**Hand-over note: tracked inspection robot**

I visited a contractor who inspects bridges. His people photograph the insides of box girders and the bearing shelves, where many gaps are too low for a person. He wants a small tracked robot, driven by radio, and he and his partner firms would take about 20 a year.

**What it must do**
- Pass through a gap 220 mm high and 320 mm wide, and fit a bay 650 mm long.
- Weigh no more than 6.5 kg ready to run, as one man hands it through a manhole.
- Get over a 50 mm steel step and turn on the spot.
- Cover at least 8 m a minute, for 1 hour on a charge. The battery is changed on site without tools.
- Carry an extra instrument of 0.5 kg on top.
- Give the driver a live picture, from at least 200 mm above the floor where there is headroom.
- Bring its own light ahead, overhead and behind.
- Stop driving when someone hits a stop button or the radio link drops.

**What it must carry**

Three of his waterproof action cameras, one looking ahead and two looking back. The rear two must also look straight up. Each is 66 × 43 × 21 mm and 100 g, with a 1/4-20 UNC socket in its base and a 3 mm locating hole 7.5 mm in front of it and another 7.5 mm behind it. Their angles change from job to job.

**Where it works**

Dust, drips, puddles up to 5 mm deep, and air up to 40 °C. It is never submerged. It gets knocked about: whatever sticks out should take a careless push of 50 N, or 30 N on a camera.

**Money and making**

This is a premium tool. He will pay for one that comes back out, but not for show. We are a small machining and sheet-metal shop. At this volume there is no money for moulds or press tools, and one fitter builds each robot by hand.

**Design reasoning**

## What the gap and the step ask for

I estimate 5.75 kg for the robot. With the 0.5 kg instrument that is 6.25 kg, or 61 N. Three cases size the drives: the tracks haul the whole weight over an edge, one end is lifted (about 31 N), and for a moment everything stands on one end. Hands add 50 N on a lamp or mast and 30 N on a camera.

## Long tracks, with short ones that swing

A plain track 60 mm high has its axles at 30 mm, so a 50 mm step meets the belt above the axle, where only friction lifts it. Larger wheels with axles at 50 mm would raise the drive line and everything on it by 20 mm. The cameras, at most 194 mm high, would then leave 6 mm of headroom.

I keep the low track and add four flippers: short tracks that swing about the main axles, with their idlers 72.5 mm out. They reach up to the step and then push the hull over it.

Four separate flipper drives would need six motors. Between the gear spaces the hull has 68 mm of width. Two gearmotors 30 mm wide fit abreast, three do not. So each pair of flippers shares one shaft, and four motors lie in two rows.

## Two motions through one axle

Each track wheel sits on a hollow 15 mm sleeve in two 6802 bearings, and the 8 mm flipper shaft passes through it. The motors stand 30 mm to the side and drive through 1:1 spur gears of module 1, which leaves the axle's centre free. The wheel carries two pulleys, so the flipper belt runs with the main belt.

**Tracks.** The 100:1 worm motors give 1.2 N m at 60 rpm. At a pitch radius of 25.5 mm that is 0.16 m/s and 1.2/0.0255 = 47 N a side, or 94 N against the 61 N weight. Turning on the spot with the flippers raised, at a friction of 0.8, takes 0.8 × 61 × 0.24/4 = 2.9 N m. Over belts 149 mm apart that is about 20 N a side, and the floor gives 0.8 × 61/2 = 24 N of grip. With the flippers down the longer tracks would need more than that and slip, so they are raised first.

**Flippers.** Lifting one end takes 31 × 0.0725 = 2.2 N m of the 4 N m rated. The whole weight on one pair takes 4.4 N m, which only the 5.5 N m peak covers. The worms hold the angle without power, so they serve as the brake.

A worm cannot be driven backwards, so a hard landing would load the teeth without limit. The flipper gear therefore sits in a bought slip hub set to 6 N m. If one flipper takes all of that, the shaft's 6.31 mm square sees 6,000/(0.208 × 6.31³) = 115 MPa, or about 130 MPa allowing for its M4 hole. The shaft is hardened 420 stainless, ground where bushes and seals run. After a slip the motor no longer knows the angle, so an absolute sensor rides on each shaft.

The pinions and clutch gears are hardened C45. The track gears see only 1.9 N m: 127 N/(6 × 0.36) = 59 MPa at the root, which hard-anodised 7075 bears.

## Belts that can be changed

An endless main belt could only come off with the flipper and wheel. I use a polyurethane HTD 5M belt, 640 mm long, that closes with a pin. A polyethylene shoe under its upper run rises on two eccentrics to tension it. The flipper belts, 305 mm long, are endless, and each comes off with its arm. The idler slides 5 mm back to slacken, and a draw screw pulls it up to 2 mm on to tighten.

## A hull that keeps its gears in mesh

Axle bores, motor-mount mortises and shaft-bearing seats must keep their distances, so each side is one 6 mm plate of 6061, with all of these milled in one set-up. The sheet of a folded tub would be too thin for those seats, and its bends would set how well the two sides line up for the flipper shafts. Two doweled ribs space the sides. The belly pan and deck are 1.5 mm 5052, laser-cut, and the pan is folded.

The box on the deck holds the radios. Metal walls would shield them, so its sides are sintered PA12, its ends ABS and its lid phenolic laminate. The lamp shells and battery tray are also sintered, as 20 robots a year pay for no mould.

## Light and sight

A fixed mast with its lens at 200 mm would leave only about 8 mm above the head in the 220 mm gap, so the first bump would strike it. The mast is an A-frame cut from 6 mm plate that folds back over the tail. Upright, it puts the lens 231 mm above the floor.

Two lamps of 86 × 151 mm light the way ahead and overhead, and a 178 mm bar lights the rear. The front and rear lamps, cameras, mast and head are set by hand with thumb screws. Motors would add leads and seals for angles that can be set before each run. Pins in arc slots end the travel of mast, head and cameras, and the lamps land on pads of their yokes.

## Power, stop and leads

The 14.8 V, 4.4 Ah pack holds 65 Wh against a 60 W draw. A relay feeds the motors only while the stop button is closed and the radio link stands. Lamps and video stay on, and releasing the button starts nothing.

Leads to the rear cover, rear lamp and head run in gutters of the battery tray, which keep them off the gears. The head's cable follows a mast leg with slack at both hinges. Ties behind the grommets take any pull.

## Building it and opening it again

The right side is built first with its bearings, sleeves and motors. Ribs and flipper shafts follow, then the left side and the pan. The wheels go on only after that, as their flanges hide the lower rib screws. Main belts, flippers, deck, controller, rear cover, battery, lamps, lid, mast and cameras complete it.

To change the pack, the user undoes two thumb screws, lays the top lamp aside on its lead, undoes two more, lifts the hatch and parts one plug.

## Check against the note

- **Gap:** met. Height is at most 194 of 220 mm with the mast folded and the flippers level, at any camera angle. Width is 275 of 320 mm over the flipper nuts.
- **Length 650 mm:** met, 573 mm at the worst lamp and head angles.
- **Mass 6.5 kg:** to be tested. The nominal figure is 5.0 kg, but adding up the parts gives 5.75 kg.
- **Step of 50 mm:** to be tested. The front lamp's lower edge clears 61 mm at its normal angle but only 29 mm when aimed fully down, so it must be raised first. Coming off such a step, the rear lamp can touch the floor and fold on its hinge. Whether the rear flippers can hold it clear, or it must be mounted higher, has to be worked out before release.
- **Turning:** to be tested. With the flippers raised it takes about 20 N of the motors' 47 N a side, but the floor grips only 24 N. How much of that the sideways scrub leaves has to be worked out.
- **Speed:** met, 9.6 m a minute against 8.
- **One hour:** to be tested. 65/60 gives 1.08 hours, with little left for an ageing pack. At 80% of its capacity it feeds only 52 W for the hour, so if a measured run draws more, the pack must grow.
- **Battery without tools:** met, with four thumb screws.
- **Instrument of 0.5 kg:** met in the drive sums. On a plain lid it would have to be strapped or stuck on, so the lid has four M3 screws with lock nuts, in a square of 40 mm. To fit the instrument, the lid is taken off so that the nuts can be held, and screws longer by the thickness of the instrument's foot replace these four.
- **Live view:** met, 231 mm against 200. With the mast fully upright the lens can be raised only to 5° below level.
- **Light on three sides:** met. The front lamp aims from 20° above level to straight up, the top lamp faces up and the rear one back.
- **Cameras:** met for the angles, as the rear pair tilts from 5° to 95°. The cradles' locating pins are spring pins, whose free ends are over 3 mm across, so solid ones must replace them to enter the 3 mm holes.
- **Stop and radio loss:** provided for, to be tested on each robot.
- **Dust, drips, puddles:** the hull's floor is 10.5 mm up, and its screw heads 8.8 mm. The seals are to be tested.
- **Air at 40 °C:** to be tested. I estimate about 100 °C on the large LED boards. The acrylic diffusers 6 mm in front run cooler but soften at about that, so if they come near it in the test, the lamps' current must be cut. The pack's heat in the closed hull is still to be worked out.
- **Pushes of 50 and 30 N:** to be tested, above all on the printed lamp lugs.
- **Cost:** not costed. Parts and the fitter's hours must be priced before release.

One hazard remains, and the need to keep hands clear of it is missed. The right camera sits only about 10 mm inboard of the flippers' sweep, so the stop button must be pressed before anyone aims it. As that can be forgotten, the rear flippers must be kept from swinging past the cameras before release. What that costs on steps taken backwards has to be worked out: to climb a 50 mm edge their idler axles must stand above it, which takes more than 16°, as 30 + 72.5 × sin 16° = 50. At 16° their tops are 80 mm up, still below that camera when it looks back. At 44° the idlers clear the edge altogether, as 72.5 × sin 44° = 50, but their tops then stand 110 mm up, beside the camera. How far below 44° the limit can lie has to be tried on a step. The model doesn't have this limit yet.

design.py (build123d, millimetres) builds the pieces and their assembly, and ends with product, the parts list, where each made piece names the folder of its shop programs. Its other words: bodies: what moves as one, the first standing still; joins: how the copies of a body hold; joints: a tree, each at 0 in the pose drawn; stops: copies that meet at the end of a range; couples: gears, screws, belts and cables; rolls: how it runs on the floor; cables: drawn only; order: each copy with the way it comes from, and how far; show: about six seconds of the product at work; along: threaded on before the wire is fixed; carries: the load of its use; yearly: how many are made in a year; spec: the ratings, loads, sizes and flows of such a product; drives: what moves each axis; tools: tool points with their payload. Part 1 of 4:

FILE: design.py
"""Tracked inspection crawler: two main tracks, two pairs of flippers, three lamps, three action cameras and a mast camera."""

from collections import defaultdict
from math import acos, asin, atan2, cos, degrees, dist, hypot, pi, radians, sin, sqrt, tan

from build123d import *


# ---------------------------------------------------------------- standard sizes
PITCH = {2: 0.4, 3: 0.5, 4: 0.7, 5: 0.8, 14: 1, 15: 1}
TAP_DRILL = {3: 2.5, 4: 3.3}
CLEAR = {2.2: 2.4, 2.9: 3.2, 3: 3.4, 4: 4.5}
PILOT = {2.2: 1.7, 2.9: 2.3}  # for tapping screws
INSERT_D, INSERT_L, INSERT_BOSS = 4, 5, 7
CLINCH_HOLE = 4.2
THIN, SHEET, PLATE, BAR = 1.5, 2, 3, 6
LEAD_IN = 0.3
SLIP = 0.02  # comes off a shaft that slides in its bore
GRIP = 0.01  # comes off a seat that holds a bearing ring; twice as much for a bush or a key, six times for a pulley
END_FLOAT = 0.2  # keeps a screw from preloading a pair of bearings
GASKET, GASKET_GAP, SPACER_D = 1.5, 1, 4.5  # foam against dust; each screw clamps through a spacer in it
PCB, LED_PCB, PCB_R = 1.6, 1, 2

# ---------------------------------------------------------------- hull
AXLE_X, AXLE_Z = 119.75, 30  # the main belt is 1 longer than its way round the wheels; the tension shoe takes that up
HULL_X, HULL_IN = 144, 52
HULL_OUT = HULL_IN + BAR
HULL_FLOOR, HULL_TOP, HULL_CHAMFER = 12, 70, 9
EDGE_Y = HULL_IN + BAR / 2
EDGE_THREAD = 7.5
PAN_SCREWS_X, DECK_SCREWS_X = (-85, -25, 25, 85), (-141, -114, -45, 45, 114, 141)
PAN_END_THREAD, PAN_PLAY = 5.5, 0.5  # the play, at the slopes, takes the bends' scatter and is filled with sealant
SIDE_POCKETS = [(0, 45, 82, 42)] + [(e * x, z, length, height) for e in (-1, 1)
                                    for x, z, length, height in ((79.5, 58.5, 61, 15), (127.5, 57, 19, 18), (69, 33, 18, 18))]
SIDE_BAYS = [(0, 23, 42, 14)] + [(e * x, z, length, height) for e in (-1, 1)
                                 for x, z, length, height in ((66, 23, 12, 14), (91, 49, 20, 16))]  # the pockets run on down between the bosses
SIDE_POCKET_DEPTH, POCKET_R = 4.5, 4.5
RIB_H, RIB_SCREWS_Z, RIB_THREAD, RIB_WINDOW_Y, RIB_WINDOW_D = 25, (48.5, 57.5), 8, 22, 16
DOWEL_D, DOWEL_L, DOWEL_DEPTH, DOWEL_Z = 2.5, 8, 4.5, sum(RIB_SCREWS_Z) / 2
RIB_X = HULL_X - BAR / 2
END_SCREWS_Y, END_SCREW_Z, PAN_END_HOLE = (-36, -8, 8, 36), 57, 4
NOSE_X = HULL_X + THIN
DECK_Z = HULL_TOP + GASKET_GAP
DECK_TOP = DECK_Z + THIN
DECK_Y, DECK_TAIL, DECK_NOSE = 60, -166, 146
DECK_OPENINGS = [(32, 0, 18, 100), (96, 0, 52, 82), (-128, 0, 20, 100)]  # x, y, length, width
DECK_GASKET_W = 10
NOSE_SCREW_X, NOSE_SCREW_Y = 129, 27  # they blank two spare mounting points ahead of the box

BOX_X0, BOX_X1, BOX_Y, BOX_H = 18, 124, 82, 30
BOX_X, BOX_L = (BOX_X0 + BOX_X1) / 2, BOX_X1 - BOX_X0
BOX_TOP = DECK_TOP + BOX_H
BOX_WALL_Y = BOX_Y - INSERT_BOSS / 2
BOX_END_SCREW_Y, BOX_END_SCREWS = 68, (6, 23)  # across and above the deck
BOX_FOOT_SCREW_X, BOX_FOOT_H, LID_SCREW_X = 30, 8, 47.5
INSTRUMENT_PITCH = 40  # a square of screw points on the lid; their nuts clear the cables' arches
BOX_CABLE = (20, 18)  # across and above the deck
LID_Z = BOX_TOP + GASKET_GAP
LID_TOP = LID_Z + PLATE
FILM = 0.5
NAME_PLATE, NAME_PLATE_Z, TOP_LABEL, TOP_LABEL_AT = (98, 26), 89, (18, 59), (34, -3)

REAR_X0, REAR_X1 = DECK_TAIL, -110
REAR_X, REAR_L = (REAR_X0 + REAR_X1) / 2, REAR_X1 - REAR_X0
REAR_OPENING = (-138.5, 0, 43, 102)
REAR_TOP = DECK_TOP + BAR
REAR_LID_Z = REAR_TOP + GASKET_GAP
REAR_LID_TOP = REAR_LID_Z + PLATE
REAR_SCREWS_X = (-151, *DECK_SCREWS_X[:2])
LAMP_CABLE_D, HEAD_CABLE_D, TIE_W = 2.5, 2, 2.5
CABLE_HOLE, GROMMET_D = 3, 8  # a lamp's plug passes the grommet's hole
REAR_CABLE_Y, HEAD_CABLE_Y, CABLE_BUSH_D = -45, -26, 5  # open notches: both leads are laid in with their plugs on
LINE_PLUGS = {  # length and width when mated; no two fit each other
    "Lamp line plug": (14, 6), "Head line plug": (14, 8), "Switch line plug": (21, 10), "Charge line plug": (14, 7), "Stop line plug": (14, 10)}
LINE_PLUG_H, LINE_PLUG_X = 5, -149
LID_PLUGS_AT = {"Switch line plug": (-110.5, -17), "Charge line plug": (-119.5, -20), "Stop line plug": (-126, 19)}  # on the tray's floor
STOP_AT, STOP_D = (-128, -11), 16
ROCKER_AT, ROCKER_HOLE = (-128, 21), (12.9, 19.2)
JACK_AT, JACK_D = (-128, -33), 8

BATTERY, BATTERY_X, BATTERY_Z, PLUG_BAY = (98, 74, 22), -53, 49.5, 14  # 4S pouch pack, with its plug and the loops of its leads in a bay in front of it
BATTERY_NOSE, PULL_TAB = BATTERY_X + BATTERY[0] / 2, (18, 20, 0.3)
BATTERY_PLUG, BATTERY_POLE_PITCH, BATTERY_PLUG_X = (12, 12, 5), 3.5, BATTERY_NOSE + 8  # each half of an MR30 pair, lying flat
BATTERY_PLUG_Z, PEDESTAL_W = DECK_TOP + 1 - BATTERY_PLUG[2], 15  # it stands proud of the deck
TRAY_WALL, TRAY_PLAY, TRAY_POST = 1.5, 0.5, 8
NOTCH_Y, NOTCH, TONGUE = -15.5, (14, 7), (8, 9)  # the harness leaves the well here, and is tied to a tongue
GUTTER_X, GUTTER_H = (-133, 10), 6  # the tray's floor runs on under the leads, and keeps them off the gears
WELL = (BATTERY_X + PLUG_BAY / 2, 0, BATTERY[0] + PLUG_BAY + 2 * TRAY_PLAY, BATTERY[1] + 2 * TRAY_PLAY)
HATCH_FOAM, HATCH_GAP, HATCH_LAP, HATCH_W = 3, 2, 6, 93  # the foam is squeezed by 1, of which the hatch's bow takes back 0.2 to 0.3
HATCH_Z = DECK_TOP + HATCH_GAP
HATCH_TOP = HATCH_Z + SHEET
HATCH_SCREWS_X, HATCH_SCREW_Y, HATCH_KNOB = (-98, 5), 42, (10, 5, 7)  # the rear knobs stand above the rear lid
PAD = (30, 30, 4)
BOARD_X, BOARD_SIZE, BOARD_HOLES, STANDOFF_L = 81, (70, 104), (62, 96), 5
BOARD_Z = DECK_Z + STANDOFF_L
PLUGS = {  # poles, pitch, thickness and length when mated: JST VH, XH, PH and ZH; plugs that fit each other's sockets have the same pin-out
    "Supply plug": (2, 7.92, 8.5, 16.5), "Power plug": (2, 3.96, 8.5, 16.5), "Motor plug": (6, 2.5, 6.1, 14), "Charge plug": (2, 2.5, 5.75, 9.8),
    "Lamp plug": (2, 2, 4.5, 8), "Signal plug": (3, 2, 4.5, 8), "Stop plug": (4, 2, 4.5, 8), "Sensor plug": (3, 1.5, 3.5, 6)}
POWER_PIN_HOLE = 1.7
MOTOR_PLUG_HEEL = 3.9  # it lies flat, and reaches this far behind its pins
SOCKETS = {  # on the controller: place from its middle, angle and plug
    "right track": (-29, -33, -90, "Motor plug"), "rear flippers": (-29, -13, -90, "Motor plug"),
    "front flippers": (-29, 13, -90, "Motor plug"), "left track": (-29, 33, -90, "Motor plug"),
    "battery": (-6, -6, -90, "Supply plug"), "switch": (-6, 26, 90, "Power plug"), "charge": (-6, 40, 0, "Charge plug"),
    "rear lamp": (-6, -46, 0, "Lamp plug"), "top lamp": (-6, -20, 0, "Lamp plug"), "front lamp": (17, 9, 0, "Lamp plug"), "stop": (-4, -29, 0, "Stop plug"),
    "head": (-6, -38, 0, "Signal plug"), "video": (-6, 47.5, 0, "Signal plug"),
    "front angle": (31, 12, 90, "Sensor plug"), "rear angle": (31, -16, 90, "Sensor plug")}
HALF_PITCH = {socket: PLUGS[SOCKETS[socket][3]][1] / 2 for socket in ("battery", "switch")}
BRIDGE_X = -18.5  # a motor's bridge lies in line with its socket
THERMAL_PAD = (12, 12, 4.5)  # squeezed between board and deck under each bridge
RADIO_AT, RADIO_SOCKET = (18, -12), (25, -18)  # the radio module, and its antenna socket
MODULES_Y, MODULE_HOLES = 65.5, 26
VIDEO_X, VIDEO, CHARGER_X, CHARGER = 92, (36, 18, 8), 52, (40, 14, 10)
ANTENNA, ANTENNA_Z = (40, 8, 0.4), 94

# ---------------------------------------------------------------- belts and wheels (HTD 5M)
BELT_PITCH, WHEEL_TEETH, BELT_W = 5, 32, 24
PITCH_R = BELT_PITCH * WHEEL_TEETH / (2 * pi)
WHEEL_R, GAP_DEPTH, GAP_R, GAP_TIP_R = 24.9, 2.2, 1.7, 0.5  # the 5M groove, with its flared mouth
TOOTH_H, TOOTH_R, TOOTH_ROOT_R = 2.06, 1.49, 0.43  # the 5M tooth
BELT_BACK_R, TREAD_R = 27.5, AXLE_Z
TREAD_PITCH, TREAD_FOOT, TREAD_TIP = 6.65, 3.8, 2.6
RIDGE_W, RIDGE_R = 4, 22.7  # guide rib
GROOVE_W, GROOVE_R = 4.6, 22.3
FLIPPER_L = 14.5 * BELT_PITCH
FRONT_LIFT = 6
FLANGE_R = 28

# Stations along an axle, from the middle of the robot outward
MOTOR_FACE = 34
GEAR_Y, GEAR_HUB_L, GEAR_W = 37.5, 7.5, 6
MOTOR_BEARING_Y, INNER_BEARING_Y, OUTER_BEARING_Y, SEAL_Y, HOUSING_END = 51.5, 53, 70, 78, 82
HOUSING_FLANGE_Y = HULL_OUT + 3.5
WHEEL_Y, WHEEL_KEY_Y, WHEEL_NUT_Y, SLEEVE_END = 62, 92, 100, 104.5
TEETH_W = BELT_W + 1
MAIN_FLANGE_Y, NECK_Y, FLIPPER_FLANGE_Y, FLIPPER_TEETH_Y = WHEEL_Y + TEETH_W, 90, 97.5, 99.5
WHEEL_END = FLIPPER_TEETH_Y + TEETH_W
MAIN_BELT_Y, FLIPPER_BELT_Y = WHEEL_Y + TEETH_W / 2, FLIPPER_TEETH_Y + TEETH_W / 2
SHAFT_SEAL_Y, NUT_END, SQUARE_Y, HUB_WASHER_Y, ARM_Y = 106, 110.5, 114, 126, 126.5
SHAFT_END, ARM_OUT = HUB_WASHER_Y - 0.3, ARM_Y + BAR

# Drive parts
MAIN_BEARING, SHAFT_BEARING, IDLER_BEARING, BEARING_W = (15, 24), (8, 16), (6, 13), 5  # 6802, 688, 686
SEAT_RELIEF_D, SEAT_RELIEF = 13, 0.5  # keeps the floor of a blind seat off the inner ring
SPIGOT_D, HOUSING_D, HOUSING_FLANGE_D, HOUSING_BORE, HOUSING_SCREW_R, HOUSING_FLAT = 28, 28, 45, 21.5, 18.5, 17.5  # the flat clears the belly pan
COUNTERSINK_D = 6.8
SEAL_RING_D, SEAL_RING_L, SEAL_W = 18, 12.5, 4  # a hardened and ground ring under the seal's lip
SEAL_RING_Y = OUTER_BEARING_Y + BEARING_W
WHEEL_HUB_Y = SEAL_RING_Y + SEAL_RING_L
SLEEVE_D, SLEEVE_BORE, SLEEVE_COLLAR_D, SLEEVE_COLLAR_L = MAIN_BEARING[0], 8.6, 17.5, 1.5
SLEEVE_RELIEF_D, SLEEVE_RELIEF_W, SLEEVE_THREAD_Y = 13.5, 1.5, WHEEL_NUT_Y - 0.5  # M15 x 1
NUT_ACROSS, NUT_HEX_L, NUT_RELIEF_D, NUT_GAP_D = 19, 7, 15.4, 8.5
SHAFT_SEAL_D, SHAFT_SEAL_W = 12, 3  # shaft seal 8 x 12 x 3
BUSH_D, BUSH_L, THRUST_D, THRUST_T, SHIM_D, SHIM = 10, 8, 15, 0.5, 14, 0.5
PULLEY_BORE, PULLEY_SEAT_L, WHEEL_HOLLOW_D, NECK_D = 42, 12, 38, 24
SHAFT_D, SHAFT_THREAD, SQUARE = 8, 10.5, 6.35  # the square is that of a 1/4 inch broach
KEY, KEY_DEPTH, KEYWAY_DEPTH = 3, 1.8, 1.4  # DIN 6885 A, 3 x 3: as the motors are sold, and as deep as a sleeve's wall allows
CLUTCH_KEY, CLUTCH_KEY_DEPTH, CLUTCH_KEYWAY_DEPTH = 2, 1.2, 1  # DIN 6885 A, 2 x 2: the standard keyway of the slip hub's 8 mm bore
SLEEVE_KEY_L, MOTOR_KEY_L, CLUTCH_KEY_L = 8, 14, 20
KEY_FLOOR, CLUTCH_KEY_FLOOR, SLEEVE_KEY_FLOOR = SHAFT_D / 2 - KEY_DEPTH, SHAFT_D / 2 - CLUTCH_KEY_DEPTH, SLEEVE_D / 2 - KEY_DEPTH
MODULE, GEAR_TEETH, BACKLASH, GEAR_HUB_D, TRACK_GEAR_HUB_D, TRACK_GEAR_HUB_L = 1, 30, 0.1, 18, 22, 1.5
GEAR_CENTRES, GEAR_TIP_D = MODULE * GEAR_TEETH, MODULE * (GEAR_TEETH + 2)
GEAR_FACE_Y, GEAR_L = GEAR_Y + GEAR_HUB_L, GEAR_HUB_L + GEAR_W
GEAR_KEY_Y, TRACK_GEAR_Y = GEAR_Y + GEAR_L / 2, GEAR_FACE_Y - TRACK_GEAR_HUB_L
SET_SCREW_L = 4
CLUTCH_D, CLUTCH_SEAT_D, CLUTCH_L, CLUTCH_FLANGE_L, CLUTCH_PACK_L, CLUTCH_NUT = 25, 14, 26, 7, 4, (19, 4)  # a catalogue slip hub
CLUTCH_END = GEAR_Y + GEAR_W + CLUTCH_FLANGE_L
CLUTCH_KEY_Y, CLUTCH_SET_Y = CLUTCH_END - CLUTCH_KEY_L / 2 - 0.5, CLUTCH_END - 2.5
SHROUD_D, SHROUD_BORE, SHROUD_L = 27.3, 25.4, 2.5  # a collar on each face of the clutch gear covers the lining's rim
SENSOR_D, SENSOR_W, SENSOR_BORE, SENSOR_COLLAR, SENSOR_SCREW_Z = 24, 8, 12, (16, 6), 50
GEARBOX_NOSE, GEARBOX_TAIL, GEARBOX_H, GEARBOX_W, CAN_D, CAN_L, ENCODER_L = 13, 35, 34, 30, 29, 40, 8
MOTOR_PILOT_D, MOTOR_SHAFT_L, MOTOR_LEAD_AT, MOTOR_LEAD_BLOCK = 14, 22, (-6, 3), 7
MOTOR_HOLES = [(x, y) for x in (8, -24) for y in (-11, 11)]
MOUNT_H, MOUNT_TAIL, MOUNT_FOOT_L = 32, 45, 14
MOUNT_TAIL_H, MOUNT_TAPER_L, MOUNT_WINDOW = 22, 18, (-18, 0, 16, 11)
MOUNT_DEPTH = HULL_IN - MOTOR_FACE
TENON, TENON_H, TENON_X, TENON_PLAY, MOUNT_SCREW_Y, MOUNT_THREAD = (12, 22), 1.5, -38, 0.06, 7, 13
MORTISE_DEPTH = TENON_H + 0.3
MOTOR_X = AXLE_X - GEAR_CENTRES
MOUNT_X = MOTOR_X + TENON_X

# Guide above the main belt's lower run, and tension shoe under its upper one; heights are from the axles
GUIDE_R, GUIDE_L, GUIDE_W, GUIDE_TOP, GUIDE_RAMP = RIDGE_R + 0.1, 162, 24.5, -5, (8, 2)
RAIL, LIP_R, LIP_W, BAY_R = 6, 27, WHEEL_Y - HULL_OUT, 5.5  # the lips keep the belt from running inboard
GUIDE_SCREWS_X, GUIDE_SCREW_Z, GUIDE_WEB = (-76, -35, 35, 76), -10, 10
SHOE_LIFT, SHOE_REACH, SHOE_W, SHOE_FOOT, SHOE_SLOPE = 5, 25, 21, (86, 7), 52
SHOE_SCREW_X, SHOE_SCREW_Z, SHOE_WEB = 76, 17, 14.5
ECCENTRIC_D, THROW = 14, 3.5  # turned down they give the belt 0.9 of slack, turned up they take up 1.8
ECCENTRIC_NECK, ECCENTRIC_HEAD = (16.5, 9), (17, 4)  # the neck keeps the shoe on, and brings the hexagon out past the belt's edge

# Flipper
HUB_SCREW_R, HUB_D, HUB_FLANGE_L, HUB_STEM_D = 10.5, 28, 7, 15
HUB_PILOT_D, HUB_PILOT_L, HUB_RECESS_D, HUB_WASHER, ARM_RECESS = 15, 2, 12.6, (4.3, 12, 1), 4
ARM_R, ARM_STEP_X, ARM_TONGUE_W, ARM_TIP = 25, 46, 22, 13
ARM_POCKETS, ARM_ARC_R, ARM_ARC_W, ARM_ARC_SPAN = [(24, 0, 16, 42), (49, 0, 22, 15)], 18.5, 8, 150  # on the inner face
SLACKEN, TIGHTEN = 5, 2  # the idler's travel: back until the belt's rib slips over the wheel's teeth, on to tension it
SLIDER_X, SLIDER_L, SLIDER_CLEAR_R, SLIDER_Y = 35, 26, 28.5, 103
ARM_GUIDE_SCREWS = [(37, -15), (37, 15)]
IDLER_END, IDLER_BEARINGS_Y, IDLER_BORE, IDLER_HUB_D, IDLER_WEB = 126, (104, 115), 11, 17, 3
AXLE_COLLAR_D, AXLE_COLLAR_T, AXLE_SPIGOT_D, AXLE_SPIGOT_L, AXLE_STUD_D, AXLE_STUD_L = 12, 1.2, 8, 5.5, 5, 5.5

# ---------------------------------------------------------------- hand-set hinges
# Their stops bear a hand's 50 N on a lamp or the mast, and 30 N on a camera or the head.
PIVOT_HOLE, PIN_D, PIN_R, SLOT_W, EAR_R, WASHER = 3.2, 3, 6, 3.4, 11, 0.5
LONG_PIN, SHORT_PIN = (10, 5.5), (6, PLATE)  # length, and how deep it is pressed in
KNOB, MAST_KNOB, KNOB_NECK_D = (10, 5, 2), (16, 6, 13), 6  # diameter, height and neck; the mast's knobs stand clear of the rear lid

# ---------------------------------------------------------------- lamps
LAMP, LAMP_R, LAMP_T, BEZEL_T, WINDOW = (86, 151), 9, 17, 9, (76, 136)
LAMP_WALL, LAMP_LIP, DIFFUSER, DIFFUSER_R, PRINT_PLAY = 1.6, 1.2, (80, 140), 5, 0.3
LAMP_SCREWS = [(x, y) for x in (-28, 28) for y in (-72.9, 72.9)]
LED_BOARD, LED_BOARD_Z, LED_HOLES, LED_PADS = (70, 128), -10, (56, 116), (-8, 20)
VENT_AT, VENT_HOLE, MEMBRANE = (0, -20), 3, (10, 0.3)  # a membrane lets the sealed lamp breathe
LUG_X, LUG_Z, LUG_Y, LUG_T, LUG_R = -20, -27, 47.5, 7.5, 5
LUGS = [(LUG_X, LUG_Z), (10, -24)]  # the front lamp tilts on the first pair, the top lamp is screwed to both
YOKE_Y, LAMP_RIB, STOP_CLEAR = LUG_Y + WASHER, (3, 4), 1.5
FRONT_LAMP_PIVOT, FRONT_LAMP_TILT, FRONT_LAMP_RANGE = (172, 85), 31, (-39, 31)
FRONT_YOKE_Z, FRONT_STOP_PAD = (47, 67), (12, 20)
TOP_LAMP_PIVOT, TOP_LAMP_TILT = (-6, 82.5), 6
TOP_YOKE_FOOT_X, TOP_YOKE_FLANGE, TOP_YOKE_WINDOW, BEND_RELIEF = -50, 7, (-74, 0, 32, 76), 2
BAR_LAMP, BAR_LAMP_WALL, BAR_RIM, BAR_STEP = (16, 178, 32), 1.8, 10, 3
BAR_DIFFUSER, BAR_DIFFUSER_SCREW_Y, BAR_BOARD, BAR_BOARD_Z, BAR_BOARD_SCREW_Y = (12, 174), 83, (11.6, 156), -11, 74
BAR_LUG_Z, BAR_LUG_Y, BAR_PADS_Y, BAR_BOARD_R = -40, 23.5, -62, 1
REAR_LAMP_PIVOT, REAR_LAMP_RANGE = (-202, 53), (-45, 45)
REAR_YOKE_Z, REAR_STOP_PAD = (47, 65), (4, 8)

# ---------------------------------------------------------------- mast and head
MAST_PIVOT, MAST_SLOPE, MAST_L, MAST_RANGE = (-161, 88), 12, 119, (-78, 12)
MAST_Y, MAST_FOOT_W, MAST_HEEL, MAST_LEG_W, MAST_BAR_X, MAST_TIP_Y, MAST_TIP_L, MAST_OVERHANG = 41, 8, 3.5, 6.5, 9.5, 8.5, 12, 10
MAST_LUG_X, MAST_LUG_SCREWS, NOSE_R = 15, (5.5, 11.5), 10  # from the pivot
HEAD_PIVOT = (MAST_PIVOT[0] - MAST_L * cos(radians(MAST_SLOPE)), MAST_PIVOT[1] + MAST_L * sin(radians(MAST_SLOPE)))
HEAD_TILT, HEAD_RANGE = 17, (-30, 90)
HEAD_R, HEAD_X, HEAD_BACK, HEAD_CROWN, HEAD_Z0, HEAD_Z1, HEAD_WALL = 25.5, -16, -35, 3, 13, 34, 2
HEAD_NECK_X, HEAD_NECK_BLEND = (-20, 4), 2.5
HEAD_SCREWS, HEAD_CABLE = [(-27, -16), (-27, 16)], (-8, -19)
TIE_X = 36
MODULE_SIZE, MODULE_L, MODULE_X, MODULE_LENS_D, MODULE_LENS_L, HEAD_WINDOW_D = 14, 10, -3, 12, 9, 13
HEAD_EYE_Z, HEAD_WINDOW_X, HEAD_WINDOW_T = (HEAD_Z0 + HEAD_Z1 + HEAD_WALL) / 2, 8, 1
HEAD_WINDOW_LEDGE = 1.5  # behind the window

# ---------------------------------------------------------------- action cameras
CAMERA, CAMERA_R, CAMERA_CHIN, CAMERA_LENS_D, CAMERA_LENS_Z, CAMERA_LENS_L = (58, 21, 38), 7, (23, 5), 24, 8, 8
CAMERA_DISPLAY, CAMERA_DISPLAY_X, CAMERA_RING_AT, CAMERA_RING_R = (18, 17), -7, (14, -3), 11
CAMERA_RING_T, CAMERA_EYELET_ANGLE, CAMERA_EYELET = 1.2, 40, (4, 2)
CAMERA_SEAM_X, CAMERA_KEY, CAMERA_BUTTON_AT, CAMERA_BUTTON_D, CAMERA_LATCH = 20, (-22, 3, 10), (10, 6), 6, (10, 12, 2)
TRIPOD_X, TRIPOD_D, TRIPOD_L, TRIPOD_FOOT, TRIPOD_PINS = -17, 6.35, 8, 22, 15  # 1/4-20 UNC, between two holes for locating pins
CRADLE_EAR_Y, CRADLE_EDGE_Y, CRADLE_DROP, CRADLE_PIN_ANGLE = 13, -6.5, 11, 54
LINK_Z, LINK_T, LINK_FOOT_R, LINK_SCREWS_X = DECK_TOP + BAR / 2, 4, 4, {-1: (-146, -135), 1: (-135, -126.5)}  # right -1, left 1
CAMERA_PIVOT, CAMERA_ELEVATION, CAMERA_ELEVATIONS = {-1: (-125, 88), 1: (-135, 112.5)}, {-1: 95, 1: 62}, (95, 5)
FRONT_CAMERA_PIVOT, FRONT_CAMERA_ELEVATION, FRONT_CAMERA_RANGE = (130, 120), 43, (-45, 25)
STAND_X, STAND_Y, STAND_SCREWS = (76, 114), (-53, -31.5), [(87, -45), (107, -45)]

FROM_FLOOR = (Align.CENTER, Align.CENTER, Align.MIN)
FROM_TOP = (Align.CENTER, Align.CENTER, Align.MAX)


# ================================================================ features
def polar(radius, angle, centre=(0, 0)):
    return (centre[0] + radius * cos(radians(angle)), centre[1] + radius * sin(radians(angle)))


def corners(length, width, centre=(0, 0)):
    return [(centre[0] + i * length / 2, centre[1] + j * width / 2) for i in (-1, 1) for j in (-1, 1)]


def facing(normal, points):
    """Places on a face, each with Z along the face's outward normal."""
    return [Plane(point, z_dir=normal).location for point in points]


def up(points, z):
    return facing((0, 0, 1), [(x, y, z) for x, y in points])


def down(points, z):
    return facing((0, 0, -1), [(x, y, z) for x, y in points])


def holes(places, diameter, depth):
    with Locations(*places):
        Cylinder(diameter / 2, depth, align=FROM_TOP, mode=Mode.SUBTRACT)


def tapped(places, size, depth):
    """Blind threads, drilled three pitches deeper."""
    holes(places, size, depth)
    holes(places, TAP_DRILL[size], depth + 3 * PITCH[size])


def round_holes(points, diameter):
    with Locations(*points):
        Circle(diameter / 2, mode=Mode.SUBTRACT)


def rounded(shapes, radius):
    """Rectangles (x, y, length, width) with round corners."""
    with BuildSketch() as sketch:
        for x, y, length, width in shapes:
            with Locations((x, y)):
                RectangleRounded(length, width, radius)
    return sketch.sketch


def half_section(points):
    """Half a turned section from (radius, height) points."""
    with BuildSketch(Plane.XZ) as sketch:
        with BuildLine():
            Polyline(*points, close=True)
        make_face()
    return sketch.sketch


def stop_slot(centre, start, end):
    """The arc in which a stop pin runs; the pin meets its ends at these two angles."""
    play = degrees((SLOT_W - PIN_D) / 2 / PIN_R)
    with BuildSketch() as sketch:
        SlotArc(Edge.make_circle(PIN_R, Plane((*centre, 0)), start + play, end - play), SLOT_W)
    return sketch.sketch


def touch(start, centre, radius, turn):
    """Where a tangent from this point meets a circle, going anticlockwise (1) or clockwise (-1) round it."""
    dx, dy = start[0] - centre[0], start[1] - centre[1]
    return polar(radius, degrees(atan2(dy, dx) + turn * acos(radius / hypot(dx, dy))), centre)


def ear(base_a, base_b, centre, radius):
    """A lug from a straight base, a to b anticlockwise, tangent to a circle."""
    with BuildSketch() as sketch:
        Polygon(base_a, base_b, touch(base_b, centre, radius, 1), centre, touch(base_a, centre, radius, -1), align=None)
        with Locations(centre):
            Circle(radius)
    return sketch.sketch


def stop_ear(base_a, base_b, pivot, reach, normals, pad):
    """An ear with two pads; a lamp's back, at reach from the pivot, lands on one when the lamp faces along either normal."""
    first, last = ([polar(run, normal + turn, polar(reach, normal, pivot)) for run in pad] for normal, turn in zip(normals, (-90, 90)))
    nose = reach - STOP_CLEAR
    with BuildSketch() as sketch:
        Polygon(base_a, base_b, *first[::-1], touch(first[0], pivot, nose, 1), touch(last[0], pivot, nose, -1), *last, align=None)
        with Locations(pivot):
            Circle(nose)
        round_holes([pivot], PIVOT_HOLE)
    return sketch.sketch


def channel(half_width, thickness, plane):
    """A U of sheet that stands on the plane's X axis, with its inner faces at half_width and bends of one thickness."""
    height = 200
    with BuildSketch(plane) as sketch:
        with Locations((0, height / 2)):
            RectangleRounded(2 * (half_width + thickness), height, 2 * thickness)
            RectangleRounded(2 * half_width, height - 2 * thickness, thickness, mode=Mode.SUBTRACT)
    return sketch.sketch


# ================================================================ hull
HOUSING_HOLES = [polar(HOUSING_SCREW_R, angle) for angle in (45, 135, 225, 315)]
SIDE_HOUSING_HOLES = [(e * AXLE_X + x, AXLE_Z + y) for e in (-1, 1) for x, y in HOUSING_HOLES]
SIDE_BORES = [(e * AXLE_X, AXLE_Z) for e in (-1, 1)]
SIDE_MOUNT_HOLES = [(e * MOUNT_X, AXLE_Z + j * MOUNT_SCREW_Y) for e in (-1, 1) for j in (-1, 1)]
SIDE_MORTISES = [(e * MOUNT_X, AXLE_Z, TENON[0], TENON[1]) for e in (-1, 1)]
SIDE_SEATS = [(e * MOTOR_X, AXLE_Z) for e in (-1, 1)]
SIDE_SEAT_D, SIDE_SEAT_DEPTH = SHAFT_BEARING[1] - GRIP, MOTOR_BEARING_Y + BEARING_W - HULL_IN
SIDE_GUIDE_HOLES = [(x, AXLE_Z + GUIDE_SCREW_Z) for x in GUIDE_SCREWS_X]
SIDE_SHOE_HOLES = [(e * SHOE_SCREW_X, AXLE_Z + SHOE_SCREW_Z) for e in (-1, 1)]
SIDE_RIB_HOLES = [(e * RIB_X, z) for e in (-1, 1) for z in RIB_SCREWS_Z]
SIDE_DOWEL_HOLES = [(e * RIB_X, DOWEL_Z) for e in (-1, 1)]
SIDE_EDGE_HOLES = (facing((0, -1, 0), [(x, HULL_FLOOR, BAR / 2) for x in PAN_SCREWS_X])
                   + facing((0, 1, 0), [(x, HULL_TOP, BAR / 2) for x in DECK_SCREWS_X]))
SIDE_END_HOLES = [place for e in (-1, 1) for place in facing((e, 0, 0), [(e * HULL_X, AXLE_Z, BAR / 2)])]


def hull_outline(grow=0, play=0):
    """The hull from the side, with its sloped nose and tail."""
    x, floor, slope = HULL_X + grow, HULL_FLOOR - grow, HULL_CHAMFER + play + grow * (1 - tan(radians(22.5)))
    with BuildSketch() as sketch:
        Polygon((-x, HULL_TOP), (-x, floor + slope), (slope - x, floor), (x - slope, floor), (x, floor + slope), (x, HULL_TOP), align=None)
        fillet(sketch.vertices().sort_by(Axis.Y)[:4], THIN + grow)
    return sketch.sketch


def make_side_plate():
    with BuildPart() as part:
        extrude(hull_outline(play=PAN_PLAY), BAR)
        extrude(rounded(SIDE_MORTISES, POCKET_R), MORTISE_DEPTH, mode=Mode.SUBTRACT)
        holes(down(SIDE_SEATS, 0), SIDE_SEAT_D, SIDE_SEAT_DEPTH)
        chamfer([edge for wire in part.faces().sort_by(Axis.Z)[0].inner_wires() for edge in wire.edges()], LEAD_IN)
        holes(down(SIDE_SEATS, 0), SEAT_RELIEF_D, SIDE_SEAT_DEPTH + SEAT_RELIEF)
        extrude(rounded(SIDE_POCKETS + SIDE_BAYS, POCKET_R), SIDE_POCKET_DEPTH, mode=Mode.SUBTRACT)
        holes(up(SIDE_BORES, BAR), SPIGOT_D, BAR)
        holes(up(SIDE_HOUSING_HOLES + SIDE_GUIDE_HOLES, BAR), 3, BAR)
        holes(up(SIDE_SHOE_HOLES, BAR), 4, BAR)
        holes(up(SIDE_MOUNT_HOLES, BAR), CLEAR[4], BAR)
        holes(up(SIDE_RIB_HOLES, BAR), CLEAR[3], BAR)
        holes(up(SIDE_DOWEL_HOLES, BAR), DOWEL_D + SLIP, BAR)
        tapped(SIDE_EDGE_HOLES, 3, EDGE_THREAD)
        tapped(SIDE_END_HOLES, 3, PAN_END_THREAD)
    return part.part


RIB_Z = HULL_TOP - RIB_H / 2
RIB_END_HOLES, RIB_DOWEL_HOLES = [[place for s in (-1, 1) for place in facing((0, s, 0), [(0, s * HULL_IN, z - RIB_Z) for z in heights])]
                                  for heights in (RIB_SCREWS_Z, [DOWEL_Z])]
RIB_FACE_HOLES = facing((1, 0, 0), [(BAR / 2, y, END_SCREW_Z - RIB_Z) for y in END_SCREWS_Y] + [(BAR / 2, 0, SENSOR_SCREW_Z - RIB_Z)])
RIB_WINDOWS = [(BAR / 2, s * RIB_WINDOW_Y, 0) for s in (-1, 1)]


def make_cross_rib():
    """A dowel in each end lines the two sides up."""
    with BuildPart() as part:
        Box(BAR, 2 * HULL_IN, RIB_H)
        tapped(RIB_END_HOLES, 3, RIB_THREAD)
        holes(RIB_DOWEL_HOLES, DOWEL_D, DOWEL_DEPTH)
        holes(RIB_FACE_HOLES, 3, BAR)
        holes(facing((1, 0, 0), RIB_WINDOWS), RIB_WINDOW_D, BAR)
    return part.part


PAN_HOLES = [(x, s * EDGE_Y) for x in PAN_SCREWS_X for s in (-1, 1)]
PAN_END_HOLES = {e: facing((e, 0, 0), [(e * NOSE_X, s * EDGE_Y, AXLE_Z) for s in (-1, 1)]) for e in (-1, 1)}


def make_belly_pan():
    with BuildPart() as part:
        with BuildSketch(Plane.XZ):
            add(hull_outline(THIN))
            add(hull_outline(), mode=Mode.SUBTRACT)
        extrude(amount=HULL_OUT, both=True)
        holes(up(PAN_HOLES, HULL_FLOOR), CLEAR[3], THIN)
        for e in (-1, 1):
            holes(facing((e, 0, 0), [(e * NOSE_X, y, END_SCREW_Z) for y in END_SCREWS_Y]), PAN_END_HOLE, THIN)
            holes(PAN_END_HOLES[e], CLEAR[3], THIN)
    return part.part


DECK_HOLES = [(x, s * EDGE_Y) for x in DECK_SCREWS_X for s in (-1, 1)]
BOX_FOOT_HOLES = corners(2 * BOX_FOOT_SCREW_X, 2 * BOX_WALL_Y, (BOX_X, 0))
STANDOFF_HOLES = corners(*BOARD_HOLES, (BOARD_X, 0))
BRIDGES = [(BOARD_X + BRIDGE_X, y) for _, y, _, piece in SOCKETS.values() if piece == "Motor plug"]
HATCH_REAR_HOLES, HATCH_FRONT_HOLES = [[(x, s * HATCH_SCREW_Y) for s in (-1, 1)] for x in HATCH_SCREWS_X]
HATCH_HOLES = HATCH_REAR_HOLES + HATCH_FRONT_HOLES
NOSE_HOLES = [(NOSE_SCREW_X, s * NOSE_SCREW_Y) for s in (-1, 1)]
TAIL_HOLES = [(REAR_SCREWS_X[0], s * EDGE_Y) for s in (-1, 1)]
MODULE_SCREWS = [(x + e * MODULE_HOLES / 2, MODULES_Y) for x in (VIDEO_X, CHARGER_X) for e in (-1, 1)]


def make_deck():
    with BuildPart() as part:
        with BuildSketch():
            add(rounded([((DECK_TAIL + DECK_NOSE) / 2, 0, DECK_NOSE - DECK_TAIL, 2 * DECK_Y), (BOX_X, 0, BOX_L, 2 * BOX_Y)], 1))
            add(rounded(DECK_OPENINGS, POCKET_R), mode=Mode.SUBTRACT)
            add(rounded([WELL], 2), mode=Mode.SUBTRACT)
            round_holes(DECK_HOLES + BOX_FOOT_HOLES + MODULE_SCREWS + HATCH_HOLES, CLEAR[3])
            round_holes(STANDOFF_HOLES + TAIL_HOLES + NOSE_HOLES, CLINCH_HOLE)
        extrude(amount=THIN)
    return part.part


def make_deck_gasket():
    with BuildPart() as part:
        with BuildSketch():
            RectangleRounded(2 * DECK_NOSE, 2 * DECK_Y, 1)
            RectangleRounded(2 * (HULL_X - BAR), 2 * (DECK_Y - DECK_GASKET_W), 2, mode=Mode.SUBTRACT)
            round_holes(DECK_HOLES, SPACER_D)
        extrude(amount=-GASKET)
    return part.part


BOX_SIDE_L = BOX_L - 2 * SHEET
BOX_SIDE_HOLES = [up([(e * LID_SCREW_X, BOX_WALL_Y) for e in (-1, 1)], BOX_H), down([(e * BOX_FOOT_SCREW_X, BOX_WALL_Y) for e in (-1, 1)], 0),
                  *[facing((e, 0, 0), [(e * BOX_SIDE_L / 2, BOX_END_SCREW_Y, z) for z in BOX_END_SCREWS]) for e in (-1, 1)]]
BOX_END_HOLES = [(s * BOX_END_SCREW_Y, z) for s in (-1, 1) for z in BOX_END_SCREWS]
LID_HOLES = corners(2 * LID_SCREW_X, 2 * BOX_WALL_Y)
LID_STAND_HOLES = [(x - BOX_X, y) for x, y in STAND_SCREWS]
INSTRUMENT_HOLES = corners(INSTRUMENT_PITCH, INSTRUMENT_PITCH)


def make_box_side():
    """The left one, about the middle of the box. All four walls are plastic, so the radios reach out on every side."""
    between, reach, inward = BOX_SIDE_L - 2 * INSERT_BOSS, BOX_Y - BOX_END_SCREW_Y + INSERT_BOSS / 2, (Align.CENTER, Align.MAX, Align.MIN)
    with BuildPart() as part:
        with Locations((0, BOX_Y, 0)):
            Box(BOX_SIDE_L, reach, BOX_H, align=inward)
        with Locations((0, BOX_Y - INSERT_BOSS, 0)):
            Box(between, reach, BOX_H, align=inward, mode=Mode.SUBTRACT)
        with Locations((0, BOX_Y - SHEET, BOX_FOOT_H)):
            Box(between, reach, BOX_H - BOX_FOOT_H - SHEET, align=inward, mode=Mode.SUBTRACT)
        for places in BOX_SIDE_HOLES:
            holes(places, INSERT_D, INSERT_L)
            holes(places, CLEAR[3], BOX_FOOT_H)
    return part.part


def make_box_end():
    with BuildPart() as part:
        with BuildSketch():
            Rectangle(2 * BOX_Y, BOX_H, align=(Align.CENTER, Align.MIN))
            round_holes(BOX_END_HOLES, CLEAR[3])
            round_holes([BOX_CABLE], GROMMET_D)
        extrude(amount=SHEET)
    return part.part


def lid_outline():
    return rounded([(0, 0, BOX_L, 2 * BOX_Y)], 1.5)


def make_lid():
    with BuildPart() as part:
        with BuildSketch():
            add(lid_outline())
            round_holes(LID_HOLES + LID_STAND_HOLES + INSTRUMENT_HOLES, CLEAR[3])
        extrude(amount=PLATE)
    return part.part


def make_lid_gasket():
    with BuildPart() as part:
        with BuildSketch():
            add(lid_outline())
            RectangleRounded(BOX_L - 2 * BAR, 2 * (BOX_Y - BAR - 1), 2, mode=Mode.SUBTRACT)
            round_holes(LID_HOLES, SPACER_D)
        extrude(amount=-GASKET)
    return part.part


def make_name_plate():
    with BuildPart() as part:
        extrude(rounded([(0, 0, *NAME_PLATE)], 4), FILM)
    return part.part


def make_top_label():
    with BuildPart() as part:
        extrude(rounded([(0, 0, *TOP_LABEL)], 1), FILM)
    return part.part


REAR_HOLES = [(x, s * EDGE_Y) for x in REAR_SCREWS_X for s in (-1, 1)]
REAR_LINK_HOLES = [place for s in (-1, 1) for place in facing((0, s, 0), [(x, s * DECK_Y, BAR / 2) for x in LINK_SCREWS_X[s]])]
REAR_SIDE_WALL, REAR_BACK_WALL = DECK_Y - REAR_OPENING[3] / 2, REAR_OPENING[0] - REAR_OPENING[2] / 2 - REAR_X0
MAST_LUG_Y = MAST_Y + WASHER + BAR / 2
MAST_LUG_HOLES = [(MAST_PIVOT[0] + x, s * MAST_LUG_Y) for x in MAST_LUG_SCREWS for s in (-1, 1)]


def rear_outline(opening=True, hole=CLEAR[3]):
    with BuildSketch() as sketch:
        add(rounded([(REAR_X, 0, REAR_L, 2 * DECK_Y)], 1))
        if opening:
            add(rounded([REAR_OPENING], POCKET_R), mode=Mode.SUBTRACT)
        round_holes(REAR_HOLES, hole)
    return sketch.sketch


def make_rear_frame():
    with BuildPart() as part:
        extrude(rear_outline(), BAR)
        holes(REAR_LINK_HOLES, 3, REAR_SIDE_WALL)
        with Locations(*[(REAR_X0, y, BAR) for y in (REAR_CABLE_Y, HEAD_CABLE_Y)]):
            Box(REAR_BACK_WALL, CABLE_BUSH_D, CABLE_BUSH_D, align=(Align.MIN, Align.CENTER, Align.MAX), mode=Mode.SUBTRACT)
    return part.part


def make_rear_gasket():
    with BuildPart() as part:
        extrude(rear_outline(hole=SPACER_D), -GASKET)
    return part.part


def make_rear_lid():
    with BuildPart() as part:
        with BuildSketch():
            add(rear_outline(opening=False))
            round_holes(MAST_LUG_HOLES, CLEAR[3])
            round_holes([STOP_AT], STOP_D + 0.2)
            round_holes([JACK_AT], JACK_D + 0.2)
            with Locations(ROCKER_AT):
                Rectangle(*ROCKER_HOLE, mode=Mode.SUBTRACT)
        extrude(amount=PLATE)
    return part.part


TONGUE_X = WELL[0] + WELL[2] / 2 + TRAY_WALL + TONGUE[0] / 2


def make_battery_tray():
    """It hangs under the deck, at z = 0; the hatch's screws go into its four posts."""
    x, _, length, width = WELL
    depth, across = DECK_Z - BATTERY_Z, 2 * HATCH_SCREW_Y + TRAY_POST
    gutter = (sum(GUTTER_X) / 2, 0, GUTTER_X[1] - GUTTER_X[0], 2 * (HULL_IN - TRAY_PLAY))
    with BuildPart() as part:
        with BuildSketch(Plane.XY.offset(-depth - TRAY_WALL)):
            add(rounded([gutter], 2 + TRAY_WALL))
        extrude(amount=TRAY_WALL + GUTTER_H)
        with BuildSketch(Plane.XY.offset(-depth)):  # open toward the box
            add(rounded([(gutter[0] + TRAY_POST, 0, gutter[2] + 2 * (TRAY_POST - TRAY_WALL), gutter[3] - 2 * TRAY_WALL)], 2))
        extrude(amount=GUTTER_H, mode=Mode.SUBTRACT)
        extrude(rounded([(x, 0, length + 2 * TRAY_WALL, width + 2 * TRAY_WALL)], 2 + TRAY_WALL), -depth - TRAY_WALL)
        extrude(rounded([(sum(HATCH_SCREWS_X) / 2, 0, HATCH_SCREWS_X[1] - HATCH_SCREWS_X[0] + TRAY_POST, across)], TRAY_POST / 2), -TRAY_WALL)
        extrude(rounded([(at, y - s * TRAY_WALL, TRAY_POST, TRAY_POST + 2 * TRAY_WALL) for (at, y), s in zip(HATCH_HOLES, (-1, 1) * 2)], TRAY_POST / 2 - 0.5), -TRAY_POST)
        extrude(rounded([WELL], 2), -depth, mode=Mode.SUBTRACT)
        with Locations((BATTERY_NOSE + TRAY_PLAY + PLUG_BAY / 2, 0, -depth)):  # the plug lies on this pedestal, which also keeps the pack out of the bay
            Box(PLUG_BAY, PEDESTAL_W, BATTERY_PLUG_Z - BATTERY_Z, align=FROM_FLOOR)
            Box(PLUG_BAY - 2 * TRAY_WALL, PEDESTAL_W - 2 * TRAY_WALL, depth, align=FROM_FLOOR, mode=Mode.SUBTRACT)
        with Locations((x + length / 2, NOTCH_Y, -depth)):  # the harness's socket passes here
            Box(TRAY_POST, *NOTCH, align=FROM_FLOOR, mode=Mode.SUBTRACT)
        with Locations((TONGUE_X, NOTCH_Y, -depth)):
            Box(*TONGUE, TRAY_WALL, align=FROM_TOP)
        holes(up(HATCH_HOLES, 0), INSERT_D, INSERT_L)
        holes(up(HATCH_HOLES, 0), CLEAR[3], TRAY_POST)
    return part.part


HATCH_L = WELL[2] + 2 * HATCH_LAP


def make_battery_hatch():
    """It goes straight down onto its gasket, under four thumb screws."""
    with BuildPart() as part:
        with BuildSketch():
            add(rounded([(WELL[0], 0, HATCH_L, HATCH_W)], POCKET_R))
            round_holes(HATCH_HOLES, CLEAR[3])
        extrude(amount=SHEET)
    return part.part


def make_hatch_gasket():
    with BuildPart() as part:
        with BuildSketch():
            add(rounded([(WELL[0], 0, HATCH_L, WELL[3] + 2 * HATCH_LAP)], POCKET_R))
            with Locations(*HATCH_HOLES):
                Circle(HATCH_W / 2 - HATCH_SCREW_Y)
            add(rounded([WELL], 2), mode=Mode.SUBTRACT)
            round_holes(HATCH_HOLES, SPACER_D)
        extrude(amount=-HATCH_FOAM)
    return part.part


def make_battery_pad():
    with BuildPart() as part:
        extrude(rounded([(0, 0, *PAD[:2])], 4), -PAD[2])
    return part.part


def make_controller():
    with BuildPart() as part:
        with BuildSketch():
            RectangleRounded(*BOARD_SIZE, PCB_R)
            round_holes(corners(*BOARD_HOLES), PIVOT_HOLE)
            round_holes([polar(s * half, SOCKETS[socket][2], SOCKETS[socket][:2]) for socket, half in HALF_PITCH.items() for s in (-1, 1)], POWER_PIN_HOLE)
        extrude(amount=PCB)
    return part.part


# ================================================================ track drive; Z runs along the axle, from the middle of the robot
def stepped(steps, lead_in=LEAD_IN, inside=False):
    """(radius, station) points along lands (diameter, from, to), with a lead-in on the outer corner of each step."""
    points = [(d / 2, z) for d, *ends in steps for z in ends]
    way, out = -1 if inside else 1, []
    for k, (r, z) in enumerate(points):
        start = k % 2 == 0
        neighbour = k - 1 if start else k + 1
        rise = way * (r - points[neighbour][0]) if 0 <= neighbour < len(points) else 1
        if rise < 1.5 * lead_in or not lead_in:
            out.append((r, z))
        else:
            edge = [(r - way * lead_in, z), (r, z + (lead_in if start else -lead_in))]
            out += edge if start else edge[::-1]
    return out


def turned(outside, inside=(), lead_in=LEAD_IN):
    bore = stepped(inside, lead_in, inside=True) if inside else [(0, outside[0][1]), (0, outside[-1][2])]
    return half_section(stepped(outside, lead_in) + bore[::-1])


HOUSING_OUTSIDE = [(SPIGOT_D - SLIP, INNER_BEARING_Y, HULL_OUT), (HOUSING_FLANGE_D, HULL_OUT, HOUSING_FLANGE_Y), (HOUSING_D, HOUSING_FLANGE_Y, HOUSING_END)]
HOUSING_LAND_END = OUTER_BEARING_Y - END_FLOAT / 2  # the spacer between the inner rings, not this land, sets the bearings apart

HOUSING_INSIDE = [(MAIN_BEARING[1] - GRIP, INNER_BEARING_Y, INNER_BEARING_Y + BEARING_W), (HOUSING_BORE, INNER_BEARING_Y + BEARING_W, HOUSING_LAND_END),
                  (MAIN_BEARING[1] - GRIP, HOUSING_LAND_END, HOUSING_END)]


def make_bearing_housing():
    with BuildPart() as part:
        revolve(turned(HOUSING_OUTSIDE, HOUSING_INSIDE), Axis.Z)
        split(bisect_by=Plane.ZX.offset(-HOUSING_FLAT))
        with Locations(*up(HOUSING_HOLES, HOUSING_FLANGE_Y)):
            CounterSinkHole(CLEAR[3] / 2, COUNTERSINK_D / 2, depth=BAR, counter_sink_angle=90)
    return part.part


SPACER_OUTSIDE, SPACER_INSIDE = [[(d, INNER_BEARING_Y + BEARING_W, OUTER_BEARING_Y)] for d in (SLEEVE_COLLAR_D, SLEEVE_D + 0.1)]


def make_bearing_spacer():
    with BuildPart() as part:
        revolve(turned(SPACER_OUTSIDE, SPACER_INSIDE, lead_in=0), Axis.Z)
    return part.part


def gear_outline():
    pitch_r, tip_r = GEAR_CENTRES / 2, GEAR_TIP_D / 2
    base_r, root_r = pitch_r * cos(radians(20)), pitch_r - 1.25 * MODULE
    involute = lambda r: sqrt((r / base_r) ** 2 - 1) - acos(base_r / r)
    half = lambda r: degrees((pi * MODULE / 2 - BACKLASH) / (2 * pitch_r) + involute(pitch_r) - involute(r))
    flank = [base_r + (tip_r - base_r) * share for share in (0, 0.4, 1)]
    step = 360 / GEAR_TEETH
    with BuildSketch() as sketch:
        with BuildLine():
            for k in range(GEAR_TEETH):
                at = k * step
                for s in (-1, 1):
                    Line(polar(root_r, at + s * half(base_r)), polar(base_r, at + s * half(base_r)))
                    ThreePointArc(*[polar(r, at + s * half(r)) for r in flank])
                Line(polar(tip_r, at - half(tip_r)), polar(tip_r, at + half(tip_r)))
                Line(polar(root_r, at + half(base_r)), polar(root_r, at + step - half(base_r)))
        make_face()
    return sketch.sketch


GEAR_OUTSIDE = [(GEAR_HUB_D, 0, GEAR_HUB_L), (GEAR_TIP_D, GEAR_HUB_L, GEAR_L)]
GEAR_INSIDE = [(SHAFT_D, 0, GEAR_L)]
GEAR_SET_HOLE = facing((1, 0, 0), [(GEAR_HUB_D / 2, 0, GEAR_HUB_L / 2)])


def tooth_gaps(start):
    with BuildSketch(Plane.XY.offset(start)) as sketch:
        Circle(GEAR_TIP_D / 2 + MODULE)
        add(gear_outline(), mode=Mode.SUBTRACT)
    return sketch.sketch


def keyway(bore, start, end, width=KEY, depth=KEYWAY_DEPTH):
    with Locations((0, 0, start)):
        Box(bore / 2 + depth, width, end - start, align=(Align.MIN, Align.CENTER, Align.MIN), mode=Mode.SUBTRACT)


def keyseats(floor, stations, length, width=KEY):
    """The floors of keyseats that open toward +X."""
    with BuildSketch(Plane((floor, 0, 0), x_dir=(0, 0, 1), z_dir=(1, 0, 0))) as sketch:
        with Locations(*[(station, 0) for station in stations]):
            SlotOverall(length, width - 2 * GRIP)
    return sketch.sketch


def make_gear():
    """The motor's pinion. A key carries the torque; the set screw on it keeps the gear in its place."""
    with BuildPart() as part:
        revolve(turned(GEAR_OUTSIDE, GEAR_INSIDE), Axis.Z)
        extrude(tooth_gaps(GEAR_HUB_L), GEAR_W, mode=Mode.SUBTRACT)
        keyway(SHAFT_D, 0, GEAR_L)
        holes(GEAR_SET_HOLE, 4, GEAR_HUB_D / 2)
    return part.part


TRACK_GEAR_OUTSIDE = [(TRACK_GEAR_HUB_D, TRACK_GEAR_Y, GEAR_FACE_Y), (GEAR_TIP_D, GEAR_FACE_Y, GEAR_FACE_Y + GEAR_W), (SLEEVE_COLLAR_D, GEAR_FACE_Y + GEAR_W, INNER_BEARING_Y)]
TRACK_GEAR_INSIDE = [(SLEEVE_D + GRIP, TRACK_GEAR_Y, INNER_BEARING_Y)]
TRACK_GEAR_KEY_Y = (TRACK_GEAR_Y + INNER_BEARING_Y) / 2


def make_track_gear():
    """It runs greased on the hardened pinion; its teeth bear 60 MPa at the track motor's peak."""
    with BuildPart() as part:
        revolve(turned(TRACK_GEAR_OUTSIDE, TRACK_GEAR_INSIDE), Axis.Z)
        extrude(tooth_gaps(GEAR_FACE_Y), GEAR_W, mode=Mode.SUBTRACT)
        keyway(SLEEVE_D, TRACK_GEAR_Y, INNER_BEARING_Y)
    return part.part


CLUTCH_GEAR_LANDS = [(GEAR_Y - SHROUD_L, GEAR_Y), (GEAR_Y, GEAR_Y + GEAR_W), (GEAR_Y + GEAR_W, GEAR_Y + GEAR_W + SHROUD_L)]
CLUTCH_GEAR_OUTSIDE, CLUTCH_GEAR_INSIDE = [[(d, *land) for d, land in zip((collar, middle, collar), CLUTCH_GEAR_LANDS)]
                                           for collar, middle in ((SHROUD_D, GEAR_TIP_D), (SHROUD_BORE, CLUTCH_SEAT_D))]


def make_clutch_gear():
    """It is gripped between the slip hub's linings, and slips at 6 N m when a flipper lands hard.
    Its teeth run on a bonded MoS2 film and are never greased; its collars shut the linings off from the mesh."""
    with BuildPart() as part:
        revolve(turned(CLUTCH_GEAR_OUTSIDE, CLUTCH_GEAR_INSIDE), Axis.Z)
        extrude(tooth_gaps(GEAR_Y), GEAR_W, mode=Mode.SUBTRACT)
    return part.part


def groove(radius, middle, width):
    return half_section([(radius, middle - width / 2), (FLANGE_R, middle - width / 2), (FLANGE_R, middle + width / 2), (radius, middle + width / 2)])


IDLER_SLEEVE_OUTSIDE, DRIVE_SLEEVE_OUTSIDE = [[(SLEEVE_COLLAR_D, shoulder - SLEEVE_COLLAR_L, shoulder), (SLEEVE_D - GRIP / 2, shoulder, SLEEVE_END)]
                                              for shoulder in (INNER_BEARING_Y, TRACK_GEAR_Y)]
INNER_BUSH_Y, OUTER_BUSH_Y, BUSH_SEAT_D = IDLER_SLEEVE_OUTSIDE[0][1], SLEEVE_END - BUSH_L, BUSH_D - 2 * GRIP
IDLER_SLEEVE_INSIDE = [(BUSH_SEAT_D, INNER_BUSH_Y, INNER_BUSH_Y + BUSH_L), (SLEEVE_BORE, INNER_BUSH_Y + BUSH_L, OUTER_BUSH_Y), (BUSH_SEAT_D, OUTER_BUSH_Y, SLEEVE_END)]
DRIVE_SLEEVE_INSIDE = [(SLEEVE_BORE, DRIVE_SLEEVE_OUTSIDE[0][1], OUTER_BUSH_Y), IDLER_SLEEVE_INSIDE[-1]]
IDLER_SLEEVE_KEYS, DRIVE_SLEEVE_KEYS = [WHEEL_KEY_Y], [TRACK_GEAR_KEY_Y, WHEEL_KEY_Y]


def sleeve(outside, inside, keys):
    """The nut on its end clamps wheel, seal ring, inner rings and spacer against the collar."""
    with BuildPart() as part:
        revolve(turned(outside, inside), Axis.Z)
        revolve(groove(SLEEVE_RELIEF_D / 2, SLEEVE_THREAD_Y - SLEEVE_RELIEF_W / 2, SLEEVE_RELIEF_W), Axis.Z, mode=Mode.SUBTRACT)
        extrude(keyseats(SLEEVE_KEY_FLOOR, keys, SLEEVE_KEY_L), KEY, mode=Mode.SUBTRACT)
    return part.part


def make_idler_sleeve():
    return sleeve(IDLER_SLEEVE_OUTSIDE, IDLER_SLEEVE_INSIDE, IDLER_SLEEVE_KEYS)


def make_drive_sleeve():
    return sleeve(DRIVE_SLEEVE_OUTSIDE, DRIVE_SLEEVE_INSIDE, DRIVE_SLEEVE_KEYS)


NUT_NOSE = [(THRUST_D, WHEEL_NUT_Y, NUT_END)]
NUT_INSIDE = [(SLEEVE_D, WHEEL_NUT_Y, SHAFT_SEAL_Y), (SHAFT_SEAL_D, SHAFT_SEAL_Y, SHAFT_SEAL_Y + SHAFT_SEAL_W), (NUT_GAP_D, SHAFT_SEAL_Y + SHAFT_SEAL_W, NUT_END)]


def make_seal_nut():
    """It clamps the wheel and holds the flipper shaft's seal; its end wall keeps stones off the lip and takes the flipper's thrust."""
    with BuildPart() as part:
        with BuildSketch(Plane.XY.offset(WHEEL_NUT_Y)):
            RegularPolygon(NUT_ACROSS / 2, 6, major_radius=False)
        extrude(amount=NUT_HEX_L)
        revolve(turned(NUT_NOSE), Axis.Z)
        revolve(half_section([(0, WHEEL_NUT_Y), *stepped(NUT_INSIDE, inside=True), (0, NUT_END)]), Axis.Z, mode=Mode.SUBTRACT)
        holes(up([(0, 0)], SHAFT_SEAL_Y), NUT_RELIEF_D, SHAFT_SEAL_Y - SLEEVE_END)
    return part.part


def pulley_outline():
    """The section of 32-tooth HTD 5M pulley bar: round grooves that flare into the land through their tip radii."""
    gap_centre, tip_centre, step = WHEEL_R - GAP_DEPTH + GAP_R, WHEEL_R - GAP_TIP_R, 360 / WHEEL_TEETH
    mouth = degrees(acos((gap_centre ** 2 + tip_centre ** 2 - (GAP_R + GAP_TIP_R) ** 2) / (2 * gap_centre * tip_centre)))
    with BuildSketch() as sketch:
        with BuildLine():
            for at in (k * step for k in range(WHEEL_TEETH)):
                centre = Vector(polar(gap_centre, at))
                flanks = [centre + (Vector(polar(tip_centre, at + s * mouth)) - centre).normalized() * GAP_R for s in (-1, 1)]
                ThreePointArc(flanks[0], polar(WHEEL_R - GAP_DEPTH, at), flanks[1])
                for s, flank in zip((-1, 1), flanks):
                    RadiusArc(flank, polar(WHEEL_R, at + s * mouth), -s * GAP_TIP_R)
                RadiusArc(polar(WHEEL_R, at + mouth), polar(WHEEL_R, at + step - mouth), -WHEEL_R)
        make_face()
    return sketch.sketch


PULLEY_INSIDE = [(PULLEY_BORE - 6 * GRIP, -TEETH_W / 2, TEETH_W / 2)]


def make_pulley():
    with BuildPart() as part:
        extrude(pulley_outline(), TEETH_W / 2, both=True)
        revolve(half_section([(0, -TEETH_W / 2), *stepped(PULLEY_INSIDE, inside=True), (0, TEETH_W / 2)]), Axis.Z, mode=Mode.SUBTRACT)
        revolve(groove(GROOVE_R, 0, GROOVE_W), Axis.Z, mode=Mode.SUBTRACT)
    return part.part
